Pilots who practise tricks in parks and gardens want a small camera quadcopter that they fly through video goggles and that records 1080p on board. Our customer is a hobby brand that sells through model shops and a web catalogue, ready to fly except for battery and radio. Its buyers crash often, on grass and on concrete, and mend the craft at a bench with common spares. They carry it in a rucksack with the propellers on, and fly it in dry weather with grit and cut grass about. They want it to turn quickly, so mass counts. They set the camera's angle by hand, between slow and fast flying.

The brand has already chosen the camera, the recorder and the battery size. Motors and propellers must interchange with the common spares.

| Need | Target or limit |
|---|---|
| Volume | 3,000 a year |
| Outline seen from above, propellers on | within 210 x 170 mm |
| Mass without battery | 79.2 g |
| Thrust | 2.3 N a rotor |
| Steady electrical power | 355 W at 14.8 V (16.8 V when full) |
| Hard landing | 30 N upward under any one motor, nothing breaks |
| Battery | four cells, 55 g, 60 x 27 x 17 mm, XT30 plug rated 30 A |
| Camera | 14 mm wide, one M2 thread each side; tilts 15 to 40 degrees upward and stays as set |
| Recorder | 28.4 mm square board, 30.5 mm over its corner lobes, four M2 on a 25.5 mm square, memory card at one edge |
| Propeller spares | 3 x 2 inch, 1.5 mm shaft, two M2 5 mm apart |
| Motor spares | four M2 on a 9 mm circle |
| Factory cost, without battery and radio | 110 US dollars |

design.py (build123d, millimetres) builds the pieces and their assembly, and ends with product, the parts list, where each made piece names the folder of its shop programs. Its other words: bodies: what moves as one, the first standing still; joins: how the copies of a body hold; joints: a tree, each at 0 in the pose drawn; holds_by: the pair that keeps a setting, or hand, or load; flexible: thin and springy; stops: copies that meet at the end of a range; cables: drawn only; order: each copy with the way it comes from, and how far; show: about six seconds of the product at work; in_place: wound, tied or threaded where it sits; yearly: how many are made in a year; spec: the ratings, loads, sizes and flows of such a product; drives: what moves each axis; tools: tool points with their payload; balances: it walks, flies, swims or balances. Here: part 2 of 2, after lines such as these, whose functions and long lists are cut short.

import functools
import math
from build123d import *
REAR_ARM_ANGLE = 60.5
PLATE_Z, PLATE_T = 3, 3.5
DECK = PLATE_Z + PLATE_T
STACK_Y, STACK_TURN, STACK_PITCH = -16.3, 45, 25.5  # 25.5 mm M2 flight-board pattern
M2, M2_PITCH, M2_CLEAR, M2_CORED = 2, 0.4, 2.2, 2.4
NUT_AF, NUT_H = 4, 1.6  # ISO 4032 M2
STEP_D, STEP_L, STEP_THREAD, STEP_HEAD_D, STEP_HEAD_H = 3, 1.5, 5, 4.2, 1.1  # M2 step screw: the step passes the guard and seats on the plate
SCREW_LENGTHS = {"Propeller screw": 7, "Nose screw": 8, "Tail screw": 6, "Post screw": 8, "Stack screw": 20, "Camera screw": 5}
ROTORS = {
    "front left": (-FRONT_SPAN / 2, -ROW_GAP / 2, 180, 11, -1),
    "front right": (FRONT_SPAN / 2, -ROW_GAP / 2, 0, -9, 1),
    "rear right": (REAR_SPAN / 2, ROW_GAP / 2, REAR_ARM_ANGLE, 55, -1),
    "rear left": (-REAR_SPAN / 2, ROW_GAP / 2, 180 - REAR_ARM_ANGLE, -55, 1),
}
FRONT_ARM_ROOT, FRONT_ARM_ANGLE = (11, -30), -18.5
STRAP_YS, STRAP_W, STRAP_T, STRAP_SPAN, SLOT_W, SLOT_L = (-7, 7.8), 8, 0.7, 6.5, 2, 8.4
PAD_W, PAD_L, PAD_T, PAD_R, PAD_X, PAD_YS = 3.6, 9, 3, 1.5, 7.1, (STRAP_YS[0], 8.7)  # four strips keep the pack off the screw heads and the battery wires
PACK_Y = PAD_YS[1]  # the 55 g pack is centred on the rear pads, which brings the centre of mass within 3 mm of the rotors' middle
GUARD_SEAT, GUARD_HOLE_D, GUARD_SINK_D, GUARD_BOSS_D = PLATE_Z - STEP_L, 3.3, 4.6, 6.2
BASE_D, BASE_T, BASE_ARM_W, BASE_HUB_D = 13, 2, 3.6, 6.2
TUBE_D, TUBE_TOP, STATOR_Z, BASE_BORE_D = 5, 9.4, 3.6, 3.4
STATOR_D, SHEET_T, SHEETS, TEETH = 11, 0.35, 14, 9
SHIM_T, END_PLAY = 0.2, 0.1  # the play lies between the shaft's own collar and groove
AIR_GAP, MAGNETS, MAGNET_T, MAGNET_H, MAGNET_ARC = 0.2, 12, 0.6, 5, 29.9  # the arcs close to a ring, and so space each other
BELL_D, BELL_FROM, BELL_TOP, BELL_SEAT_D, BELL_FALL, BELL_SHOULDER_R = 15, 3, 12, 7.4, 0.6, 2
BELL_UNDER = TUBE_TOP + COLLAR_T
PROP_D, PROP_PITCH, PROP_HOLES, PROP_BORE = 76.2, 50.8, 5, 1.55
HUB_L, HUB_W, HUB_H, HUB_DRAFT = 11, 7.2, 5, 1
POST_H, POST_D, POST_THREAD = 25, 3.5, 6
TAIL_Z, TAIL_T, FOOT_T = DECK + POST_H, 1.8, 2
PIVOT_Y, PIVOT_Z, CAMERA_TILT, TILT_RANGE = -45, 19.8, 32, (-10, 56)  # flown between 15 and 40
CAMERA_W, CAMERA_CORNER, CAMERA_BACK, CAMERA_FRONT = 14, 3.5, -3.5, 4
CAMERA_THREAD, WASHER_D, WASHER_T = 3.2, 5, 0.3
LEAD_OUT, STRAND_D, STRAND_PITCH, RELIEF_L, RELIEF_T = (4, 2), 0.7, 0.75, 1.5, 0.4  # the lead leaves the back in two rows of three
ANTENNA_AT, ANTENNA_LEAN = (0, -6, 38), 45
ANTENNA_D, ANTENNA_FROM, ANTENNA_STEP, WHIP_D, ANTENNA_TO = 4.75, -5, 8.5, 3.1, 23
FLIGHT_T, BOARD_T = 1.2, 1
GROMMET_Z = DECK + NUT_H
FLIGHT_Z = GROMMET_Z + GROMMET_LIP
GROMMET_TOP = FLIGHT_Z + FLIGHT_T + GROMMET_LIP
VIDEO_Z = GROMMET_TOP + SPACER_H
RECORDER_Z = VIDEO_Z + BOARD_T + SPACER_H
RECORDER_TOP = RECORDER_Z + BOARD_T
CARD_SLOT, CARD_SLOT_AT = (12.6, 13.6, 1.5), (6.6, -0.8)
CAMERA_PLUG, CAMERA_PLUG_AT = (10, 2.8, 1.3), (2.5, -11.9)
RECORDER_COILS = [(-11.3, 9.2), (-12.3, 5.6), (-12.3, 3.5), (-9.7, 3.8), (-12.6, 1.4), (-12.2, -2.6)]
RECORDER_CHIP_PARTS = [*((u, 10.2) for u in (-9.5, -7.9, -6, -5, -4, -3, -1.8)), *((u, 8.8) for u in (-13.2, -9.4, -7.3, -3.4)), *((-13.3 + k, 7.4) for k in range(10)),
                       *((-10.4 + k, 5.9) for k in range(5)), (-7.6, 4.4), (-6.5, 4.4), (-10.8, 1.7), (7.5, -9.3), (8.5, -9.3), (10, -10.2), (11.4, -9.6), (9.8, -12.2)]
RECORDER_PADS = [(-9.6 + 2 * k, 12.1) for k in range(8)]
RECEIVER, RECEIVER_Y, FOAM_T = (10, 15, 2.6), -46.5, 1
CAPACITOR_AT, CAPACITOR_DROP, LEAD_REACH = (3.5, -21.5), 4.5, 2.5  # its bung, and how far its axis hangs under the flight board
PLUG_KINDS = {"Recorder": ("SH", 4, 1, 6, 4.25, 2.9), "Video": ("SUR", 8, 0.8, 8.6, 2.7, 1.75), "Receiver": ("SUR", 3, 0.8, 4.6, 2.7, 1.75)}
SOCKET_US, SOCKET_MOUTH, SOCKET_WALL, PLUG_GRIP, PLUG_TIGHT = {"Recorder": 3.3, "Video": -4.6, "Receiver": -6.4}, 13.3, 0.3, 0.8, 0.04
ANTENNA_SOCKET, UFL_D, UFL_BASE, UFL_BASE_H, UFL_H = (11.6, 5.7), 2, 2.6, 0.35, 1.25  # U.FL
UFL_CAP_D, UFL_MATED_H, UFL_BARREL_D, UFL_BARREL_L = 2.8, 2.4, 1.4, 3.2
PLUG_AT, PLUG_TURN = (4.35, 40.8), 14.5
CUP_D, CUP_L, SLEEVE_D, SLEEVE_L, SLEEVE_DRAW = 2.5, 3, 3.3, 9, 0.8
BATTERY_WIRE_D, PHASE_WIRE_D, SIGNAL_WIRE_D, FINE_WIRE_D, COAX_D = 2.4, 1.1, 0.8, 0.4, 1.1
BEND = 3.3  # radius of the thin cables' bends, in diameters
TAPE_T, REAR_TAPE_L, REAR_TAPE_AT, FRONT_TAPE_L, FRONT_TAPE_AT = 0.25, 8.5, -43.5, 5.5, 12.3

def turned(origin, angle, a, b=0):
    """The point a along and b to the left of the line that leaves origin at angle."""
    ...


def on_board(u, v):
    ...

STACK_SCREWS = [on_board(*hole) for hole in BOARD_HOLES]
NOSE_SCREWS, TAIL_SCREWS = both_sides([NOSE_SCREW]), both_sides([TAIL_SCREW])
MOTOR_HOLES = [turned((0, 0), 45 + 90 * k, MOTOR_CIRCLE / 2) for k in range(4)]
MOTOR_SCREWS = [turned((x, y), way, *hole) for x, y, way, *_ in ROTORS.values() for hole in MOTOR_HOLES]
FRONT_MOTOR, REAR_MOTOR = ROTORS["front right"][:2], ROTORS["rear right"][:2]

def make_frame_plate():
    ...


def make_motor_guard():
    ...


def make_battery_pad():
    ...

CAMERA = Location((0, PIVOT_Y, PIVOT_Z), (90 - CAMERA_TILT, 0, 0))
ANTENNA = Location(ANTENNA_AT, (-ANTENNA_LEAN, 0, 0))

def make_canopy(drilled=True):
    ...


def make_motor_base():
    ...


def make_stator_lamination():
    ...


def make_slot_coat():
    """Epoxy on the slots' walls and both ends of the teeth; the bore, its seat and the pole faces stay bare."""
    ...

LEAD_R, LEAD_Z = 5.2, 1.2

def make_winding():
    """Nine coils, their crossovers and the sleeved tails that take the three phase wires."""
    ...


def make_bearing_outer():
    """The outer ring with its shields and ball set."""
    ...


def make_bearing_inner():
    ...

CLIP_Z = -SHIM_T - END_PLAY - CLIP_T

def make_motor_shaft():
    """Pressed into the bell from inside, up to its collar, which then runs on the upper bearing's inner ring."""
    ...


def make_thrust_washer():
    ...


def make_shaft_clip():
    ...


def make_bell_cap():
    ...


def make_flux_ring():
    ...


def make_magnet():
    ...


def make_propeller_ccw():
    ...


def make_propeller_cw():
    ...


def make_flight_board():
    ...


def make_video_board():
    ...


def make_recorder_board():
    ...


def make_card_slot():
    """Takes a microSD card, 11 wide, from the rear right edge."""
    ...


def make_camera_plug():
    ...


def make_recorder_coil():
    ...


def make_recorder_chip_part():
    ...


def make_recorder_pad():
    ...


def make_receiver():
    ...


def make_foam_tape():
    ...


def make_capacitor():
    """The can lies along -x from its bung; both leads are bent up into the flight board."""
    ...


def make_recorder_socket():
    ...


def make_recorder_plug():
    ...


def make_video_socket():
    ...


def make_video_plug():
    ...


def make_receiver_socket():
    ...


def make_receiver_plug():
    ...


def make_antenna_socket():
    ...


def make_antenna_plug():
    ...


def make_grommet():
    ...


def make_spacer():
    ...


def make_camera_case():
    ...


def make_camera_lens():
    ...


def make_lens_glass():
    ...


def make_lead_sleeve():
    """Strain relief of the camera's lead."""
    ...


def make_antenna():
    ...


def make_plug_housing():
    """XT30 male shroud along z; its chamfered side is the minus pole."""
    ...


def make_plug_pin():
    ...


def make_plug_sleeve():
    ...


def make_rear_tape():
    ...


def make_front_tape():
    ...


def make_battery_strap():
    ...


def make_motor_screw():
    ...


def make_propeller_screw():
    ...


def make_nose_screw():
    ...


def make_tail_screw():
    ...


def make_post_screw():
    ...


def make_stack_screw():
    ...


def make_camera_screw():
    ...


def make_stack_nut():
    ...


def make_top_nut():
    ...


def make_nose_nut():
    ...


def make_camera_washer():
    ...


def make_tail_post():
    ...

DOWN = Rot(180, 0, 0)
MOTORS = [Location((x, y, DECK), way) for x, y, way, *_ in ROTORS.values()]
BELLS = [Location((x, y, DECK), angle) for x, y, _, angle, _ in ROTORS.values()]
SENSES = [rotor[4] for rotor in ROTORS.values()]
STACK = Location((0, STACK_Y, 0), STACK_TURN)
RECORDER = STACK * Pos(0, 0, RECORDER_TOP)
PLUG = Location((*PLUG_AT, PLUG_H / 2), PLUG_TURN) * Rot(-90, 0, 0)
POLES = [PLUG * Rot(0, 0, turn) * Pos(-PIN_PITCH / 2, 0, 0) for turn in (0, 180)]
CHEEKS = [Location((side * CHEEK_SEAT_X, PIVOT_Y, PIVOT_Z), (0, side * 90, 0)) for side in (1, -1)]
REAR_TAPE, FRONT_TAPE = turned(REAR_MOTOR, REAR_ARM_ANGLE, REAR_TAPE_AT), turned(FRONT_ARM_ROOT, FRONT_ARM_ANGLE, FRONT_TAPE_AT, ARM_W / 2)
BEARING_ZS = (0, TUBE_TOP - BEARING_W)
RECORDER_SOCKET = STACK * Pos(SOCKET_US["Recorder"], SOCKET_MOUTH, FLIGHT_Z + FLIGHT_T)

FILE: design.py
VIDEO_SOCKETS = [STACK * Location((SOCKET_US["Video"], -SOCKET_MOUTH, z), 180) for z in (FLIGHT_Z + FLIGHT_T, VIDEO_Z + BOARD_T)]
RECEIVER_SOCKET = STACK * Pos(SOCKET_US["Receiver"], -SOCKET_MOUTH, FLIGHT_Z) * DOWN
UFL = STACK * Pos(*ANTENNA_SOCKET, VIDEO_Z + BOARD_T)

if __name__ == "__main__":
    assembly = Compound(children=[
        Pos(0, 0, PLATE_Z) * make_frame_plate(),  # Frame plate-1
        Location() * make_canopy(),  # Canopy-1
        *[motor * Pos(0, 0, -DECK) * make_motor_guard() for motor in MOTORS],  # Motor guard
        *[motor * make_motor_base() for motor in MOTORS],  # Motor base
        *[motor * Pos(0, 0, STATOR_Z + k * SHEET_T) * make_stator_lamination() for motor in MOTORS for k in range(SHEETS)],  # Stator lamination
        *[motor * make_slot_coat() for motor in MOTORS],  # Slot coat
        *[motor * make_winding() for motor in MOTORS],  # Winding
        *[motor * Pos(0, 0, z) * make_bearing_outer() for motor in MOTORS for z in BEARING_ZS],  # Bearing outer
        *[bell * Pos(0, 0, z) * make_bearing_inner() for bell in BELLS for z in BEARING_ZS],  # Bearing inner
        *[bell * make_motor_shaft() for bell in BELLS],  # Motor shaft
        *[bell * Pos(0, 0, -SHIM_T) * make_thrust_washer() for bell in BELLS],  # Thrust washer
        *[bell * Pos(0, 0, CLIP_Z) * make_shaft_clip() for bell in BELLS],  # Shaft clip
        *[bell * make_bell_cap() for bell in BELLS],  # Bell cap
        *[bell * make_flux_ring() for bell in BELLS],  # Flux ring
        *[bell * Rot(0, 0, k * 360 / MAGNETS) * make_magnet() for bell in BELLS for k in range(MAGNETS)],  # Magnet
        *[bell * Pos(0, 0, BELL_TOP) * make_propeller_cw() for bell, sense in zip(BELLS, SENSES) if sense < 0],  # Propeller CW
        *[bell * Pos(0, 0, BELL_TOP) * make_propeller_ccw() for bell, sense in zip(BELLS, SENSES) if sense > 0],  # Propeller CCW
        *[bell * Pos(side * PROP_HOLES / 2, 0, BELL_TOP + HUB_H) * make_propeller_screw() for bell in BELLS for side in (1, -1)],  # Propeller screw
        *[Pos(x, y, GUARD_SEAT) * DOWN * make_motor_screw() for x, y in MOTOR_SCREWS],  # Motor screw
        *[Pos(x, y, PLATE_Z) * DOWN * make_stack_screw() for x, y in STACK_SCREWS],  # Stack screw
        *[Pos(x, y, DECK) * make_stack_nut() for x, y in STACK_SCREWS],  # Stack nut
        *[Pos(x, y, GROMMET_Z) * make_grommet() for x, y in STACK_SCREWS],  # Grommet
        STACK * Pos(0, 0, FLIGHT_Z) * make_flight_board(),  # Flight board-1
        *[Pos(x, y, z) * make_spacer() for z in (GROMMET_TOP, VIDEO_Z + BOARD_T) for x, y in STACK_SCREWS],  # Spacer
        STACK * Pos(0, 0, VIDEO_Z) * make_video_board(),  # Video board-1
        RECORDER_SOCKET * make_recorder_socket(),  # Recorder socket-1
        RECORDER_SOCKET * make_recorder_plug(),  # Recorder plug-1
        *[socket * make_video_socket() for socket in VIDEO_SOCKETS],  # Video socket
        *[socket * make_video_plug() for socket in VIDEO_SOCKETS],  # Video plug
        RECEIVER_SOCKET * make_receiver_socket(),  # Receiver socket-1
        RECEIVER_SOCKET * make_receiver_plug(),  # Receiver plug-1
        UFL * make_antenna_socket(),  # Antenna socket-1
        UFL * make_antenna_plug(),  # Antenna plug-1
        STACK * Pos(0, 0, RECORDER_Z) * make_recorder_board(),  # Recorder board-1
        RECORDER * Pos(*CARD_SLOT_AT) * make_card_slot(),  # Card slot-1
        RECORDER * Pos(*CAMERA_PLUG_AT) * make_camera_plug(),  # Camera plug-1
        *[RECORDER * Pos(*at) * make_recorder_coil() for at in RECORDER_COILS],  # Recorder coil
        *[RECORDER * Pos(*at) * make_recorder_chip_part() for at in RECORDER_CHIP_PARTS],  # Recorder chip part
        *[RECORDER * Pos(*at) * make_recorder_pad() for at in RECORDER_PADS],  # Recorder pad
        *[Pos(x, y, RECORDER_TOP) * make_top_nut() for x, y in STACK_SCREWS],  # Top nut
        *[Pos(x, y, DECK) * make_tail_post() for x, y in TAIL_SCREWS],  # Tail post
        *[Pos(x, y, PLATE_Z) * DOWN * make_post_screw() for x, y in TAIL_SCREWS],  # Post screw
        *[Pos(x, y, TAIL_Z + TAIL_T) * make_tail_screw() for x, y in TAIL_SCREWS],  # Tail screw
        *[Pos(x, y, DECK + FOOT_T) * make_nose_screw() for x, y in NOSE_SCREWS],  # Nose screw
        *[Pos(x, y, PLATE_Z - NUT_H) * make_nose_nut() for x, y in NOSE_SCREWS],  # Nose nut
        CAMERA * make_camera_case(),  # Camera case-1
        CAMERA * make_camera_lens(),  # Camera lens-1
        CAMERA * make_lens_glass(),  # Lens glass-1
        CAMERA * Pos(*LEAD_OUT, CAMERA_BACK - RELIEF_L) * make_lead_sleeve(),  # Lead sleeve-1
        *[cheek * make_camera_washer() for cheek in CHEEKS],  # Camera washer
        *[cheek * Pos(0, 0, WASHER_T) * make_camera_screw() for cheek in CHEEKS],  # Camera screw
        ANTENNA * make_antenna(),  # Antenna-1
        Pos(0, RECEIVER_Y, DECK) * make_foam_tape(),  # Foam tape-1
        Pos(0, RECEIVER_Y, DECK + FOAM_T) * make_receiver(),  # Receiver-1
        Pos(*CAPACITOR_AT, FLIGHT_Z - CAPACITOR_DROP) * make_capacitor(),  # Capacitor-1
        *[Pos(side * PAD_X, y, PLATE_Z - PAD_T) * make_battery_pad() for y in PAD_YS for side in (1, -1)],  # Battery pad
        *[Pos(0, y, PLATE_Z) * make_battery_strap() for y in STRAP_YS],  # Battery strap
        PLUG * make_plug_housing(),  # Plug housing-1
        *[pole * make_plug_pin() for pole in POLES],  # Plug pin
        *[pole * make_plug_sleeve() for pole in POLES],  # Plug sleeve
        *[Location((side * REAR_TAPE[0], REAR_TAPE[1], PLATE_Z), side * REAR_ARM_ANGLE) * make_rear_tape() for side in (1, -1)],  # Rear tape
        *[Location((side * FRONT_TAPE[0], FRONT_TAPE[1], PLATE_Z), side * FRONT_ARM_ANGLE) * make_front_tape() for side in (1, -1)],  # Front tape
    ])


# ================================================================ wiring
def cable(d, colour, stations):
    """A cable through stations (point, direction, body)."""
    return {"d": d, "finish": f"{colour} plastic", "through": [[body, [round(v, 2) for v in at], [round(v, 3) for v in way]] for at, way, body in stations]}


def wire(d, colour, *points):
    """A cable that flows through the points, on the frame."""
    at = [Vector(p) for p in points]
    legs = [(b - a).normalized() for a, b in zip(at, at[1:])]
    ways = [legs[0], *((a + b).normalized() for a, b in zip(legs, legs[1:])), legs[-1]]
    return cable(d, colour, [(a, way, "frame") for a, way in zip(at, ways)])


def bent_wire(d, colour, *corners, ends_on="frame"):
    """A cable of straights, with a bend at each corner."""
    at = [Vector(p) for p in corners]
    legs = [(b - a).normalized() for a, b in zip(at, at[1:])]
    stations = [(at[0], legs[0])]
    for corner, before, after in zip(at[1:], legs, legs[1:]):
        half = math.radians(before.get_angle(after)) / 2
        reach, bulge = BEND * d * math.tan(half), BEND * d * (1 / math.cos(half) - 1)
        stations += [(corner - before * reach, before), (corner + (after - before).normalized() * bulge, (before + after).normalized()), (corner + after * reach, after)]
    stations.append((at[-1], legs[-1]))
    held = len(stations) - 2
    return cable(d, colour, [(point, way, ends_on if k >= held else "frame") for k, (point, way) in enumerate(stations)])


def over_board(u, v, z):
    return (*on_board(u, v), z)


# Solder pads in board coordinates (u, v); the boards' programs place them from here.
PHASE_EDGE, PHASE_PLACES = 13, (2.2, 5, 7.8)
PHASE_PADS = {"front left": [(-PHASE_EDGE, a) for a in PHASE_PLACES], "front right": [(a, -PHASE_EDGE) for a in PHASE_PLACES],
              "rear right": [(PHASE_EDGE, -a) for a in PHASE_PLACES], "rear left": [(-a, PHASE_EDGE) for a in PHASE_PLACES]}
BATTERY_PADS = {"plus": (11.8, 1.8), "minus": (11.8, 7)}
JUMPER_OUT, COAX_OVER_SLOT, COAX_LOOP_Y = 2.7, (8, -12), -31
LEAD_COLOURS = {"Recorder": ("yellow", "green", "black", "red"), "Video": ("red", "black", "yellow", *["white"] * 5), "Receiver": ("red", "black", "white")}  # along u; red is the supply, black the ground


def phase_wires():
    z, under, out = DECK + PHASE_WIRE_D / 2 + 0.05, FLIGHT_Z - PHASE_WIRE_D / 2, []
    for side in (1, -1):
        for k, place in enumerate(PHASE_PLACES):
            lane = (k - 1) * PHASE_WIRE_D
            front = [(*turned(FRONT_MOTOR, 0, -LEAD_R, 0.8 * lane), DECK + LEAD_Z), (*turned(FRONT_MOTOR, 0, -10, lane + 0.2), z), (*turned(FRONT_TAPE, FRONT_ARM_ANGLE, 11, lane + 0.2), z),
                     *((*turned(FRONT_TAPE, FRONT_ARM_ANGLE, a * FRONT_TAPE_L / 2, lane), z) for a in (1, -1)),
                     over_board(place + 0.5 * (2 - k), -PHASE_EDGE - 4.2, z + 1.1), over_board(place, -PHASE_EDGE, under)]
            rear = [(*turned(REAR_MOTOR, REAR_ARM_ANGLE, -LEAD_R, -0.8 * lane), DECK + LEAD_Z), *((*turned(REAR_MOTOR, REAR_ARM_ANGLE, a, -lane), z) for a in (-10, -14)),
                    *((*turned(REAR_TAPE, REAR_ARM_ANGLE, a * REAR_TAPE_L / 2, -lane), z) for a in (1, -1)),
                    over_board(PHASE_EDGE + 2.4, -place + 0.3 * k, z + 1.3), over_board(PHASE_EDGE, -place, under)]
            out += [wire(PHASE_WIRE_D, "black", *((side * x, y, h) for x, y, h in run)) for run in (front, rear)]
    return out


def battery_wires():
    """Under the rear right strut, in the room that the pads keep between it and the pack, and up through the window."""
    low, high = BATTERY_WIRE_D / 2 + 0.1, FLIGHT_Z + FLIGHT_T + BATTERY_WIRE_D / 2 + 0.2
    runs = {"minus": [(5.2, 26, 2.1), (7.7, 18.5, 2.4), (11.5, 11.8, low), (12.5, 6.3, 2.8), (11.3, 1.2, 8.1), (7.7, -1.1, 11.9)],
            "plus": [(8.8, 26, 1.9), (9.9, 20.3, 2), (13.4, 13.7, low), (14.9, 7.8, 2.7), (14.1, 1.8, 8), (10.6, -3.3, 11.9)]}
    in_sleeve = [(0, -CUP_L), (SLEEVE_DRAW / 4, -(CUP_L + SLEEVE_L) / 2), (SLEEVE_DRAW, -SLEEVE_L)]
    return [wire(BATTERY_WIRE_D, colour, *((pole * Pos(x, 0, z)).position for x, z in in_sleeve), *run, over_board(*BATTERY_PADS[name], high))
            for pole, colour, (name, run) in zip(POLES, ("black", "red"), runs.items())]


def plug_ways(kind, socket, out=0):
    """Where the wires leave a plug, or points further out, in the order of the board's u."""
    _, ways, pitch, _, _, height = PLUG_KINDS[kind]
    return sorted(((socket * Pos((k - (ways - 1) / 2) * pitch, PLUG_GRIP + out, height / 2)).position for k in range(ways)), key=lambda at: at.X)


def signal_wires():
    """Loops round the boards' edges, from plug to plug or to a bought unit's own pads."""
    out, recorder = [], RECORDER_TOP + 0.3 + SIGNAL_WIRE_D / 2
    for colour, *run, (u, v) in zip(LEAD_COLOURS["Recorder"], *(plug_ways("Recorder", RECORDER_SOCKET, t) for t in (0, JUMPER_OUT)), RECORDER_PADS[4:]):
        out.append(bent_wire(SIGNAL_WIRE_D, colour, *run, over_board(u, SOCKET_MOUTH + PLUG_GRIP + JUMPER_OUT, recorder), over_board(u, v, recorder)))
    low, high = VIDEO_SOCKETS
    for colour, *run in zip(LEAD_COLOURS["Video"], *(plug_ways("Video", socket, t) for socket, t in ((low, 0), (low, JUMPER_OUT), (high, JUMPER_OUT), (high, 0)))):
        out.append(bent_wire(FINE_WIRE_D, colour, *run))
    for k, (colour, *run) in enumerate(zip(LEAD_COLOURS["Receiver"], *(plug_ways("Receiver", RECEIVER_SOCKET, t) for t in (0, 2)))):
        pad = Vector(2.2 + k, RECEIVER_Y + RECEIVER[1] / 2, DECK + FOAM_T + 1.4)
        out.append(bent_wire(FINE_WIRE_D, colour, *run, pad + (0, 1.5, 0), pad))
    return out


def antenna_lead():
    """Round the recorder's rear right edge, then forward and back under the roof: a loop that lets the canopy lift off."""
    turn, (u, v) = 2 * BEND * COAX_D + 0.1, ANTENNA_SOCKET
    z, start, low = VIDEO_Z + BOARD_T + UFL_MATED_H - UFL_BARREL_D / 2, u + UFL_BARREL_L, RECORDER_TOP + 2.7
    foot = (ANTENNA * Pos(0, 0, ANTENNA_FROM)).position
    below = foot - Vector(0, math.tan(math.radians(ANTENNA_LEAN)), 1) * (foot.Z - low - turn)
    return bent_wire(COAX_D, "black", over_board(start, v, z), over_board(start + turn / 2, v, z), over_board(start + turn / 2, v, z + turn), (*COAX_OVER_SLOT, z + turn),
                     (0, COAX_LOOP_Y, low), (0, COAX_LOOP_Y, low + turn), below, foot)


def camera_lead():
    """Six strands from the plug, along the recorder's edge, and in a slack loop to the camera."""
    out, mouth, z = [], CAMERA_PLUG_AT[1] - CAMERA_PLUG[1] / 2, RECORDER_TOP + 0.8
    for k in range(6):
        u, lane, row = CAMERA_PLUG_AT[0] + 1.3 * (k - 2.2), (k // 2 - 1) * STRAND_PITCH, (k % 2) * STRAND_PITCH
        v = mouth - 3.2 - lane
        back = [(CAMERA * Pos(LEAD_OUT[0] + lane, LEAD_OUT[1] + STRAND_PITCH / 2 - row, CAMERA_BACK - t)).position for t in (3.4 + 1.2 * row, 0)]
        out.append(bent_wire(STRAND_D, "#3f8fe0", over_board(u, mouth, z), over_board(u, v, z - row), over_board(-10 - lane / 2, v, z - row), *back, ends_on="camera"))
    return out


# ================================================================ product
def copies(name, each=1, index=0):
    """The copies of a piece that belong to the index-th unit."""
    return [f"{name}-{index * each + k + 1}" for k in range(each)]


def put(names, way, travel, **more):
    return {"put": names if isinstance(names, list) else [names], "from": [round(v, 4) for v in way], "travel": travel, **more}


def one_by_one(names, way, travel):
    return [put(name, way, travel) for name in names]


def screw(name):
    length = SCREW_LENGTHS[name]
    return {"bought": f"button head screw M2x{length} with nylon thread-lock patch", "material": "steel", "finish": "nickel steel", "threads": [thread(True, (0, 0, 0), (0, 0, -length))]}


def thread(male, start, end):
    return {"male": male, "d": M2, "pitch": M2_PITCH, "from": list(start), "to": list(end)}


UP, BELOW = (0, 0, 1), (0, 0, -1)
PROPELLERS = [f"Propeller {'CCW' if sense > 0 else 'CW'}-{SENSES[:i + 1].count(sense)}" for i, sense in enumerate(SENSES)]
RECORDER_PARTS = ["Recorder board-1", "Card slot-1", "Camera plug-1", *copies("Recorder coil", len(RECORDER_COILS)),
                  *copies("Recorder chip part", len(RECORDER_CHIP_PARTS)), *copies("Recorder pad", len(RECORDER_PADS))]

CAMERA_PARTS = ["Camera case-1", "Camera lens-1", "Lens glass-1"]
SELF_ADHESIVE = ["Foam tape-1", *copies("Battery pad", 4), *copies("Rear tape", 2), *copies("Front tape", 2)]
SOCKETS = {"Recorder socket-1": "Flight board-1", "Video socket-1": "Flight board-1", "Receiver socket-1": "Flight board-1", "Video socket-2": "Video board-1", "Antenna socket-1": "Video board-1"}
PLUS_V, MINUS_V = ((*turned((0, 0), STACK_TURN, 0, side), 0) for side in (1, -1))


def rotor_parts(i):
    return [*(copy for name, each in (("Bell cap", 1), ("Flux ring", 1), ("Magnet", MAGNETS), ("Motor shaft", 1), ("Thrust washer", 1), ("Shaft clip", 1), ("Bearing inner", 2), ("Propeller screw", 2))
              for copy in copies(name, each, i)), PROPELLERS[i]]


def motor_joins(i):
    base, cap, flux, shaft = (f"{name}-{i + 1}" for name in ("Motor base", "Bell cap", "Flux ring", "Motor shaft"))
    sheets, coat = copies("Stator lamination", SHEETS, i), f"Slot coat-{i + 1}"
    return [*([sheet, base, "glue"] for sheet in sheets), *([lower, upper, "glue"] for lower, upper in zip(sheets, sheets[1:])),
            [coat, sheets[-1], "glue"], [f"Winding-{i + 1}", coat, "glue"],  # wound round the coated teeth and varnished
            *([outer, base, "press"] for outer in copies("Bearing outer", 2, i)), [shaft, cap, "press"], [flux, cap, "glue"],
            *([magnet, flux, "glue"] for magnet in copies("Magnet", MAGNETS, i)), [f"Shaft clip-{i + 1}", shaft, "snap"]]


def motor_steps(i, name):
    n, outers, inners = i + 1, copies("Bearing outer", 2, i), copies("Bearing inner", 2, i)
    sheets, magnets = copies("Stator lamination", SHEETS, i), copies("Magnet", MAGNETS, i)
    return [{"group": f"{name} motor", "steps": [
        # the sheets are stacked on a keyed mandrel and baked, so that their bonding varnish makes one core of them; it is coated, and then wound
        {"group": f"{name} stator", "steps": [{"put": sheets[:1]}, *one_by_one(sheets[1:], UP, 3), {"put": [f"Slot coat-{n}"], "in_place": "poured"}, {"put": [f"Winding-{n}"], "in_place": "wound"}]},
        # the north poles go in first and the south poles between them; once the glue has cured, the bell is spun and balanced with putty to 0.004 g mm
        {"group": f"{name} bell", "steps": [{"put": [f"Bell cap-{n}"]}, put(f"Motor shaft-{n}", BELOW, 16), put(f"Flux ring-{n}", BELOW, 14), put(magnets[::2], BELOW, 12), put(magnets[1::2], BELOW, 12)]},
        {"put": [f"Motor base-{n}"]}, put(f"@{name} stator", UP, 10), put([outers[0], inners[0]], BELOW, 4), put([outers[1], inners[1]], UP, 5), put(f"@{name} bell", UP, 14),
        put(f"Thrust washer-{n}", BELOW, 3), put(f"Shaft clip-{n}", (*turned((0, 0), ROTORS[name][3], -1), 0), 10)]},
        put(f"@{name} motor", UP, 10), put(f"Motor guard-{n}", BELOW, 8), put(copies("Motor screw", 4, i), BELOW, 10)]


KV, VOLTS, STEADY_AMPS, PEAK_AMPS, TOP_RPM = 4500, 14.8, 6, 12, 45000
THRUST = 2.3
KNOCK = 30  # newtons on one arm in a hard landing, an estimate
TORQUE_PER_AMP = 60 / (2 * math.pi * KV)
BLUE = "#0a9fe8 plastic"
BEARING, RECORDER_UNIT, CAMERA_UNIT, PLUG_UNIT = "ball bearing 681X-ZZ 1.5x4x2", "1080p recorder board 5 V 2 W with microSD slot", "FPV camera head 14 mm 1080p", "XT30 plug, male, 30 A"
NUT = {"bought": "ISO4032 M2", "finish": "nickel steel"}

product = {
    "name": "3-inch HD freestyle quadcopter",
    "yearly": 3000,
    "pieces": {
        "Frame plate": {"folder": "frame_plate", "material": "FR4", "finish": "#33363b plastic"},
        "Canopy": {"folder": "canopy", "material": "TPU", "finish": BLUE},
        "Motor guard": {"folder": "motor_guard", "material": "TPU", "finish": BLUE},
        "Battery pad": {"folder": "battery_pad", "material": "rubber NR", "finish": "black rubber"},
        "Motor base": {"folder": "motor_base", "material": "aluminium 7075-T6", "finish": "#3046b0 anodised aluminium", "threads": [thread(False, (x, y, 0), (x, y, BASE_T)) for x, y in MOTOR_HOLES]},
        "Stator lamination": {"folder": "stator_lamination", "material": "electrical steel M270-35A", "finish": "steel"},
        "Bell cap": {"folder": "bell_cap", "material": "aluminium 7075-T6", "finish": "#3f55d4 anodised aluminium", "threads": [thread(False, (x, 0, BELL_TOP), (x, 0, BELL_UNDER)) for x in (PROP_HOLES / 2, -PROP_HOLES / 2)]},
        "Flux ring": {"folder": "flux_ring", "material": "free-cutting steel 11SMnPb30", "finish": "nickel steel"},
        "Motor shaft": {"folder": "motor_shaft", "material": "stainless steel 420", "finish": "stainless steel"},
        "Propeller CW": {"folder": "propeller_cw", "material": "PC", "finish": "#00a6dc clear"},
        "Propeller CCW": {"folder": "propeller_ccw", "material": "PC", "finish": "#00a6dc clear"},
        "Flight board": {"folder": "flight_board", "material": "FR4", "finish": "black plastic"},
        "Video board": {"folder": "video_board", "material": "FR4", "finish": "black plastic"},
        "Slot coat": {"bought": "epoxy resin for coating stator slots, class H", "material": "epoxy resin", "finish": "#3f9a6a plastic", "grams": 0.03},
        "Winding": {"bought": "enamelled copper wire 0.25 mm class 200, nine coils of 14 turns in delta, 4500 rpm/V", "material": "copper", "finish": "copper", "grams": 0.9},  # 0.15 ohm between leads
        "Magnet": {"bought": "neodymium arc magnet N52SH 5x3.1x0.6", "material": "neodymium", "finish": "nickel steel", "grams": 0.07},  # north and south face inward in turn
        "Bearing outer": {"bought": BEARING, "material": "steel", "finish": "stainless steel", "grams": 0.09},
        "Bearing inner": {"bought": BEARING, "material": "steel", "finish": "stainless steel", "grams": 0.04},
        "Thrust washer": {"bought": "brass shim washer 1.5x2.4x0.2", "material": "brass", "finish": "brass"},
        "Shaft clip": {"bought": "E-clip DIN 6799 size 1.2", "material": "spring steel", "finish": "blackened steel", "flexible": True},
        "Motor screw": {"bought": f"step screw M2x{STEP_THREAD}, step {STEP_D}x{STEP_L}, with nylon thread-lock patch", "material": "steel", "finish": "nickel steel",
                        "threads": [thread(True, (0, 0, -STEP_L), (0, 0, -STEP_L - STEP_THREAD))]},
        **{name: screw(name) for name in SCREW_LENGTHS},
        "Stack nut": NUT,
        "Nose nut": NUT,
        "Top nut": {"bought": "nylon nut M2", "material": "PA6", "finish": "black plastic", "threads": [thread(False, (0, 0, 0), (0, 0, NUT_H))]},
        "Camera washer": {"bought": "ISO7089 M2", "finish": "blackened steel"},
        "Tail post": {"bought": "round aluminium standoff M2x25", "material": "aluminium", "finish": "black paint",
                      "threads": [thread(False, (0, 0, 0), (0, 0, POST_THREAD)), thread(False, (0, 0, POST_H), (0, 0, POST_H - POST_THREAD))]},
        "Grommet": {"bought": "silicone damping grommet M2", "material": "silicone", "finish": "black rubber"},
        "Spacer": {"bought": "nylon spacer M2x3", "material": "PA6", "finish": "black plastic"},
        "Recorder board": {"bought": RECORDER_UNIT, "material": "FR4", "finish": "#1c2226 plastic", "grams": 3.4},
        "Card slot": {"bought": RECORDER_UNIT, "material": "steel", "finish": "stainless steel", "grams": 0.4},
        "Camera plug": {"bought": RECORDER_UNIT, "material": "steel", "finish": "stainless steel", "grams": 0.1},
        "Recorder coil": {"bought": RECORDER_UNIT, "material": "ceramic", "finish": "#c9b9a4 plastic", "grams": 0.02},
        "Recorder chip part": {"bought": RECORDER_UNIT, "material": "ceramic", "finish": "#c8ced4 plastic", "grams": 0.002},
        "Recorder pad": {"bought": RECORDER_UNIT, "material": "copper", "finish": "nickel steel", "grams": 0.005},
        "Camera case": {"bought": CAMERA_UNIT, "material": "ABS", "finish": "#10141c plastic", "grams": 2.2,  # its threads are brass inserts
                        "threads": [thread(False, (side * CAMERA_W / 2, 0, 0), (side * (CAMERA_W / 2 - CAMERA_THREAD), 0, 0)) for side in (1, -1)]},
        "Camera lens": {"bought": CAMERA_UNIT, "material": "aluminium", "finish": "#15181f paint", "grams": 1.4},
        "Lens glass": {"bought": CAMERA_UNIT, "material": "glass", "finish": "#3a3f66 plastic", "grams": 0.1},
        "Lead sleeve": {"bought": "PVC strain-relief sleeve 2 mm", "material": "PVC", "finish": "black plastic"},
        "Antenna": {"bought": "sleeved dipole antenna 5.8 GHz with U.FL lead", "material": "PVC", "finish": "#34373f plastic", "grams": 0.8},
        "Receiver": {"bought": "2.4 GHz serial radio receiver 5 V with ceramic antenna", "material": "FR4", "finish": "black plastic", "grams": 1},
        **{f"{kind} {half}": {"bought": f"JST {series} {half}, {ways} ways, side entry", "material": "PA6", "finish": "#ece6d6 plastic"}
           for kind, (series, ways, *_) in PLUG_KINDS.items() for half in ("socket", "plug")},
        "Antenna socket": {"bought": "U.FL socket", "material": "brass", "finish": "gold", "grams": 0.02},
        "Antenna plug": {"bought": "U.FL plug for 1.1 mm coax", "material": "brass", "finish": "gold", "grams": 0.06},
        "Foam tape": {"bought": "double-sided foam tape 10x15x1", "material": "foam", "finish": "dark grey plastic"},
        "Capacitor": {"bought": "electrolytic capacitor 220uF 25V 6.3x11", "material": "aluminium", "finish": "black plastic", "grams": 0.5},
        "Battery strap": {"bought": "hook-and-loop battery strap 8x130", "material": "fabric", "finish": "black fabric", "grams": 0.48},
        "Plug housing": {"bought": PLUG_UNIT, "material": "PA6", "finish": "#f8d040 plastic", "grams": 0.3},
        "Plug pin": {"bought": PLUG_UNIT, "material": "brass", "finish": "gold", "grams": 0.3},
        "Plug sleeve": {"bought": "heat-shrink sleeve 3 mm", "material": "PVC", "finish": "#34373f plastic"},
        "Rear tape": {"bought": "cloth harness tape 8.5 mm", "material": "fabric", "finish": "#2c2d31 fabric"},
        "Front tape": {"bought": "cloth harness tape 5.5 mm", "material": "fabric", "finish": "#2c2d31 fabric"},
    },
    "bodies": {"frame": [], **{f"{name} rotor": rotor_parts(i) for i, name in enumerate(ROTORS)},
               "camera": [*CAMERA_PARTS, "Lead sleeve-1", *copies("Camera screw", 2)]},
    "joins": [*(join for i in range(4) for join in motor_joins(i)),
              ["Antenna-1", "Canopy-1", "press"], ["Lead sleeve-1", "Camera case-1", "glue"], ["Capacitor-1", "Flight board-1", "solder"], ["Receiver-1", "Foam tape-1", "glue"],
              *([part, RECORDER_PARTS[0], "solder"] for part in RECORDER_PARTS[1:]),
              *(join for socket, board in SOCKETS.items() for join in ([socket, board, "solder"], [socket.replace("socket", "plug"), socket, "press"])),
              *([strap, "Frame plate-1", "tie"] for strap in copies("Battery strap", 2)),  # threaded through the slots and closed on its own hooks
              *([f"Plug sleeve-{n}", f"Plug pin-{n}", "crimp"] for n in (1, 2)),  # shrunk on by heat over the soldered joint
              *([part, "Frame plate-1", "glue"] for part in SELF_ADHESIVE)],
    "joints": [*({"name": name, "type": "hinge", "on": "frame", "moves": f"{name} rotor", "at": [x, y, DECK + BELL_TOP / 2], "axis": [0, 0, 1]} for name, (x, y, *_) in ROTORS.items()),
               {"name": "camera tilt", "type": "hinge", "on": "frame", "moves": "camera", "at": [0, PIVOT_Y, PIVOT_Z], "axis": [-1, 0, 0],
                "range": [angle - CAMERA_TILT for angle in TILT_RANGE], "holds_by": ["Camera case-1", "Canopy-1"]}],  # the two screws draw the cheeks onto the case
    "stops": [{"joint": "camera tilt", "at": angle - CAMERA_TILT, "between": ["Camera lens-1", "Canopy-1"]} for angle in TILT_RANGE],
    "drives": [{"joint": name, "by": [f"Winding-{i + 1}", f"Flux ring-{i + 1}"], "rated": round(STEADY_AMPS * TORQUE_PER_AMP, 4), "peak": round(PEAK_AMPS * TORQUE_PER_AMP, 4), "speed": TOP_RPM * 6}
               for i, name in enumerate(ROTORS)],
    "tools": [{"on": "Battery strap-2", "at": [0, PACK_Y, PLATE_Z - PAD_T], "payload_kg": 0.055}],
    "balances": True,
    # Rails: battery 14.8 V (16.8 V full), 24 A steady and 30 A for some seconds, by the XT30 and two 18 AWG wires to the flight board, with the capacitor on its planes;
    #   12 V 10 mA for the gate drivers; 5 V 1.2 A from the flight board's converter; 3.3 V from a regulator on each board.
    #   USB feeds only the flight board's 3.3 V and the receiver, 0.15 A, through a diode.
    # The pack is the user's and has no fuse or switch, as is usual in flight; pulling the plug cuts everything. The processor reads its voltage, and its current
    #   at two shunts in parallel, and takes the common throttle back above 30 A: a motor has its 12 A peak for turns and spin-ups, and all four together 7.4 A each.
    # Motors: each on three phase wires from its own 12 A bridge with gate drivers, which also brakes it and senses its back voltage; there are no encoders.
    #   Phase and battery wires are soldered through the board.
    # Recorder: 5 V 0.4 A, ground, video and control on a 4-way plug; the camera hangs on it by a micro-coax bundle with a plug at each end.
    # Video board: 5 V 0.45 A, ground, video, control and the overlay's four bus lines on an 8-way lead with a plug at each end; coax to the antenna.
    # Receiver: 4.7 V 0.05 A, ground and serial line on a 3-way plug. The radio's arm switch and loss of its signal cut all four drives.
    "cables": [*phase_wires(), *battery_wires(), *signal_wires(), antenna_lead(), *camera_lead()],
    "order": [
        {"put": ["Frame plate-1"]},
        *(step for i, name in enumerate(ROTORS) for step in motor_steps(i, name)),
        put(copies("Stack screw", 4), BELOW, 24), put(copies("Stack nut", 4), UP, 20), put(copies("Battery pad", 4), BELOW, 5), {"put": copies("Battery strap", 2), "in_place": "threaded"},
        put("Foam tape-1", UP, 5), put("Receiver-1", UP, 6),
        {"group": "flight board", "steps": [{"put": ["Flight board-1"]}, put(["Recorder socket-1", "Video socket-1"], UP, 4), put(["Receiver socket-1", "Capacitor-1"], BELOW, 4), put(copies("Grommet", 4), UP, 6)]},
        put("@flight board", UP, 22), put("Receiver plug-1", MINUS_V, 4),  # the phase wires are soldered now, from above
        {"group": "battery lead", "steps": [put(["Plug housing-1", *copies("Plug pin", 2)], UP, 5), *one_by_one(copies("Plug sleeve", 2), (*turned((0, 0), PLUG_TURN, 0, -1), 0), 6)]}, put("@battery lead", (0, 1, 0), 20),
        {"put": [*copies("Rear tape", 2), *copies("Front tape", 2)], "in_place": "wound"},
        {"group": "video board", "steps": [{"put": ["Video board-1"]}, put(["Video socket-2", "Antenna socket-1"], UP, 4)]},
        put(copies("Spacer", 4), UP, 14), put("@video board", UP, 12), put(copies("Video plug", 2), MINUS_V, 4), put("Antenna plug-1", UP, 4),  # the antenna lies aside on its lead
        put(copies("Spacer", 4, 1), UP, 10), put(RECORDER_PARTS, UP, 8), put(copies("Top nut", 4), UP, 5), put("Recorder plug-1", PLUS_V, 4),
        put(copies("Tail post", 2), UP, 20), put(copies("Post screw", 2), BELOW, 10),
        {"group": "canopy", "steps": [{"put": ["Canopy-1"]},
                                      {"group": "camera", "steps": [put(CAMERA_PARTS, UP, 5), put("Lead sleeve-1", (0, *turned((0, 0), -CAMERA_TILT, 1)), 4)]}, put("@camera", (0, 1, -0.7), 30),
                                      *(put(f"{name}-{n}", (side, 0, 0), 10) for n, side in ((1, 1), (2, -1)) for name in ("Camera washer", "Camera screw")),
                                      put("Antenna-1", (0, *turned((0, 0), 90 - ANTENNA_LEAN, -1)), 32)]},
        put("@canopy", UP, 35), put([*copies("Nose screw", 2), *copies("Tail screw", 2)], UP, 10), put(copies("Nose nut", 2), BELOW, 5),  # the camera is plugged in now, through the open side
        put(PROPELLERS, UP, 8), put(copies("Propeller screw", 8), UP, 10)],
    "show": [{"move": {"camera tilt": 15 - CAMERA_TILT}, "seconds": 0.8}, {"move": {"camera tilt": 0}, "seconds": 0.7},
             {"move": {name: 360 * rotor[4] for name, rotor in ROTORS.items()}, "seconds": 1.5},
             {"move": {name: 2880 * rotor[4] for name, rotor in ROTORS.items()}, "seconds": 3, "steady": True}],
    "spec": {"grams": 79.2, "volts": VOLTS, "watts": 4 * STEADY_AMPS * VOLTS,
             "loads": [{"on": copy, "newtons": THRUST, "way": list(UP)} for copy in copies("Motor base", 4)]
             + [{"on": f"Motor guard-{n}", "newtons": KNOCK, "way": list(UP)} for n in (2, 3)]},
}
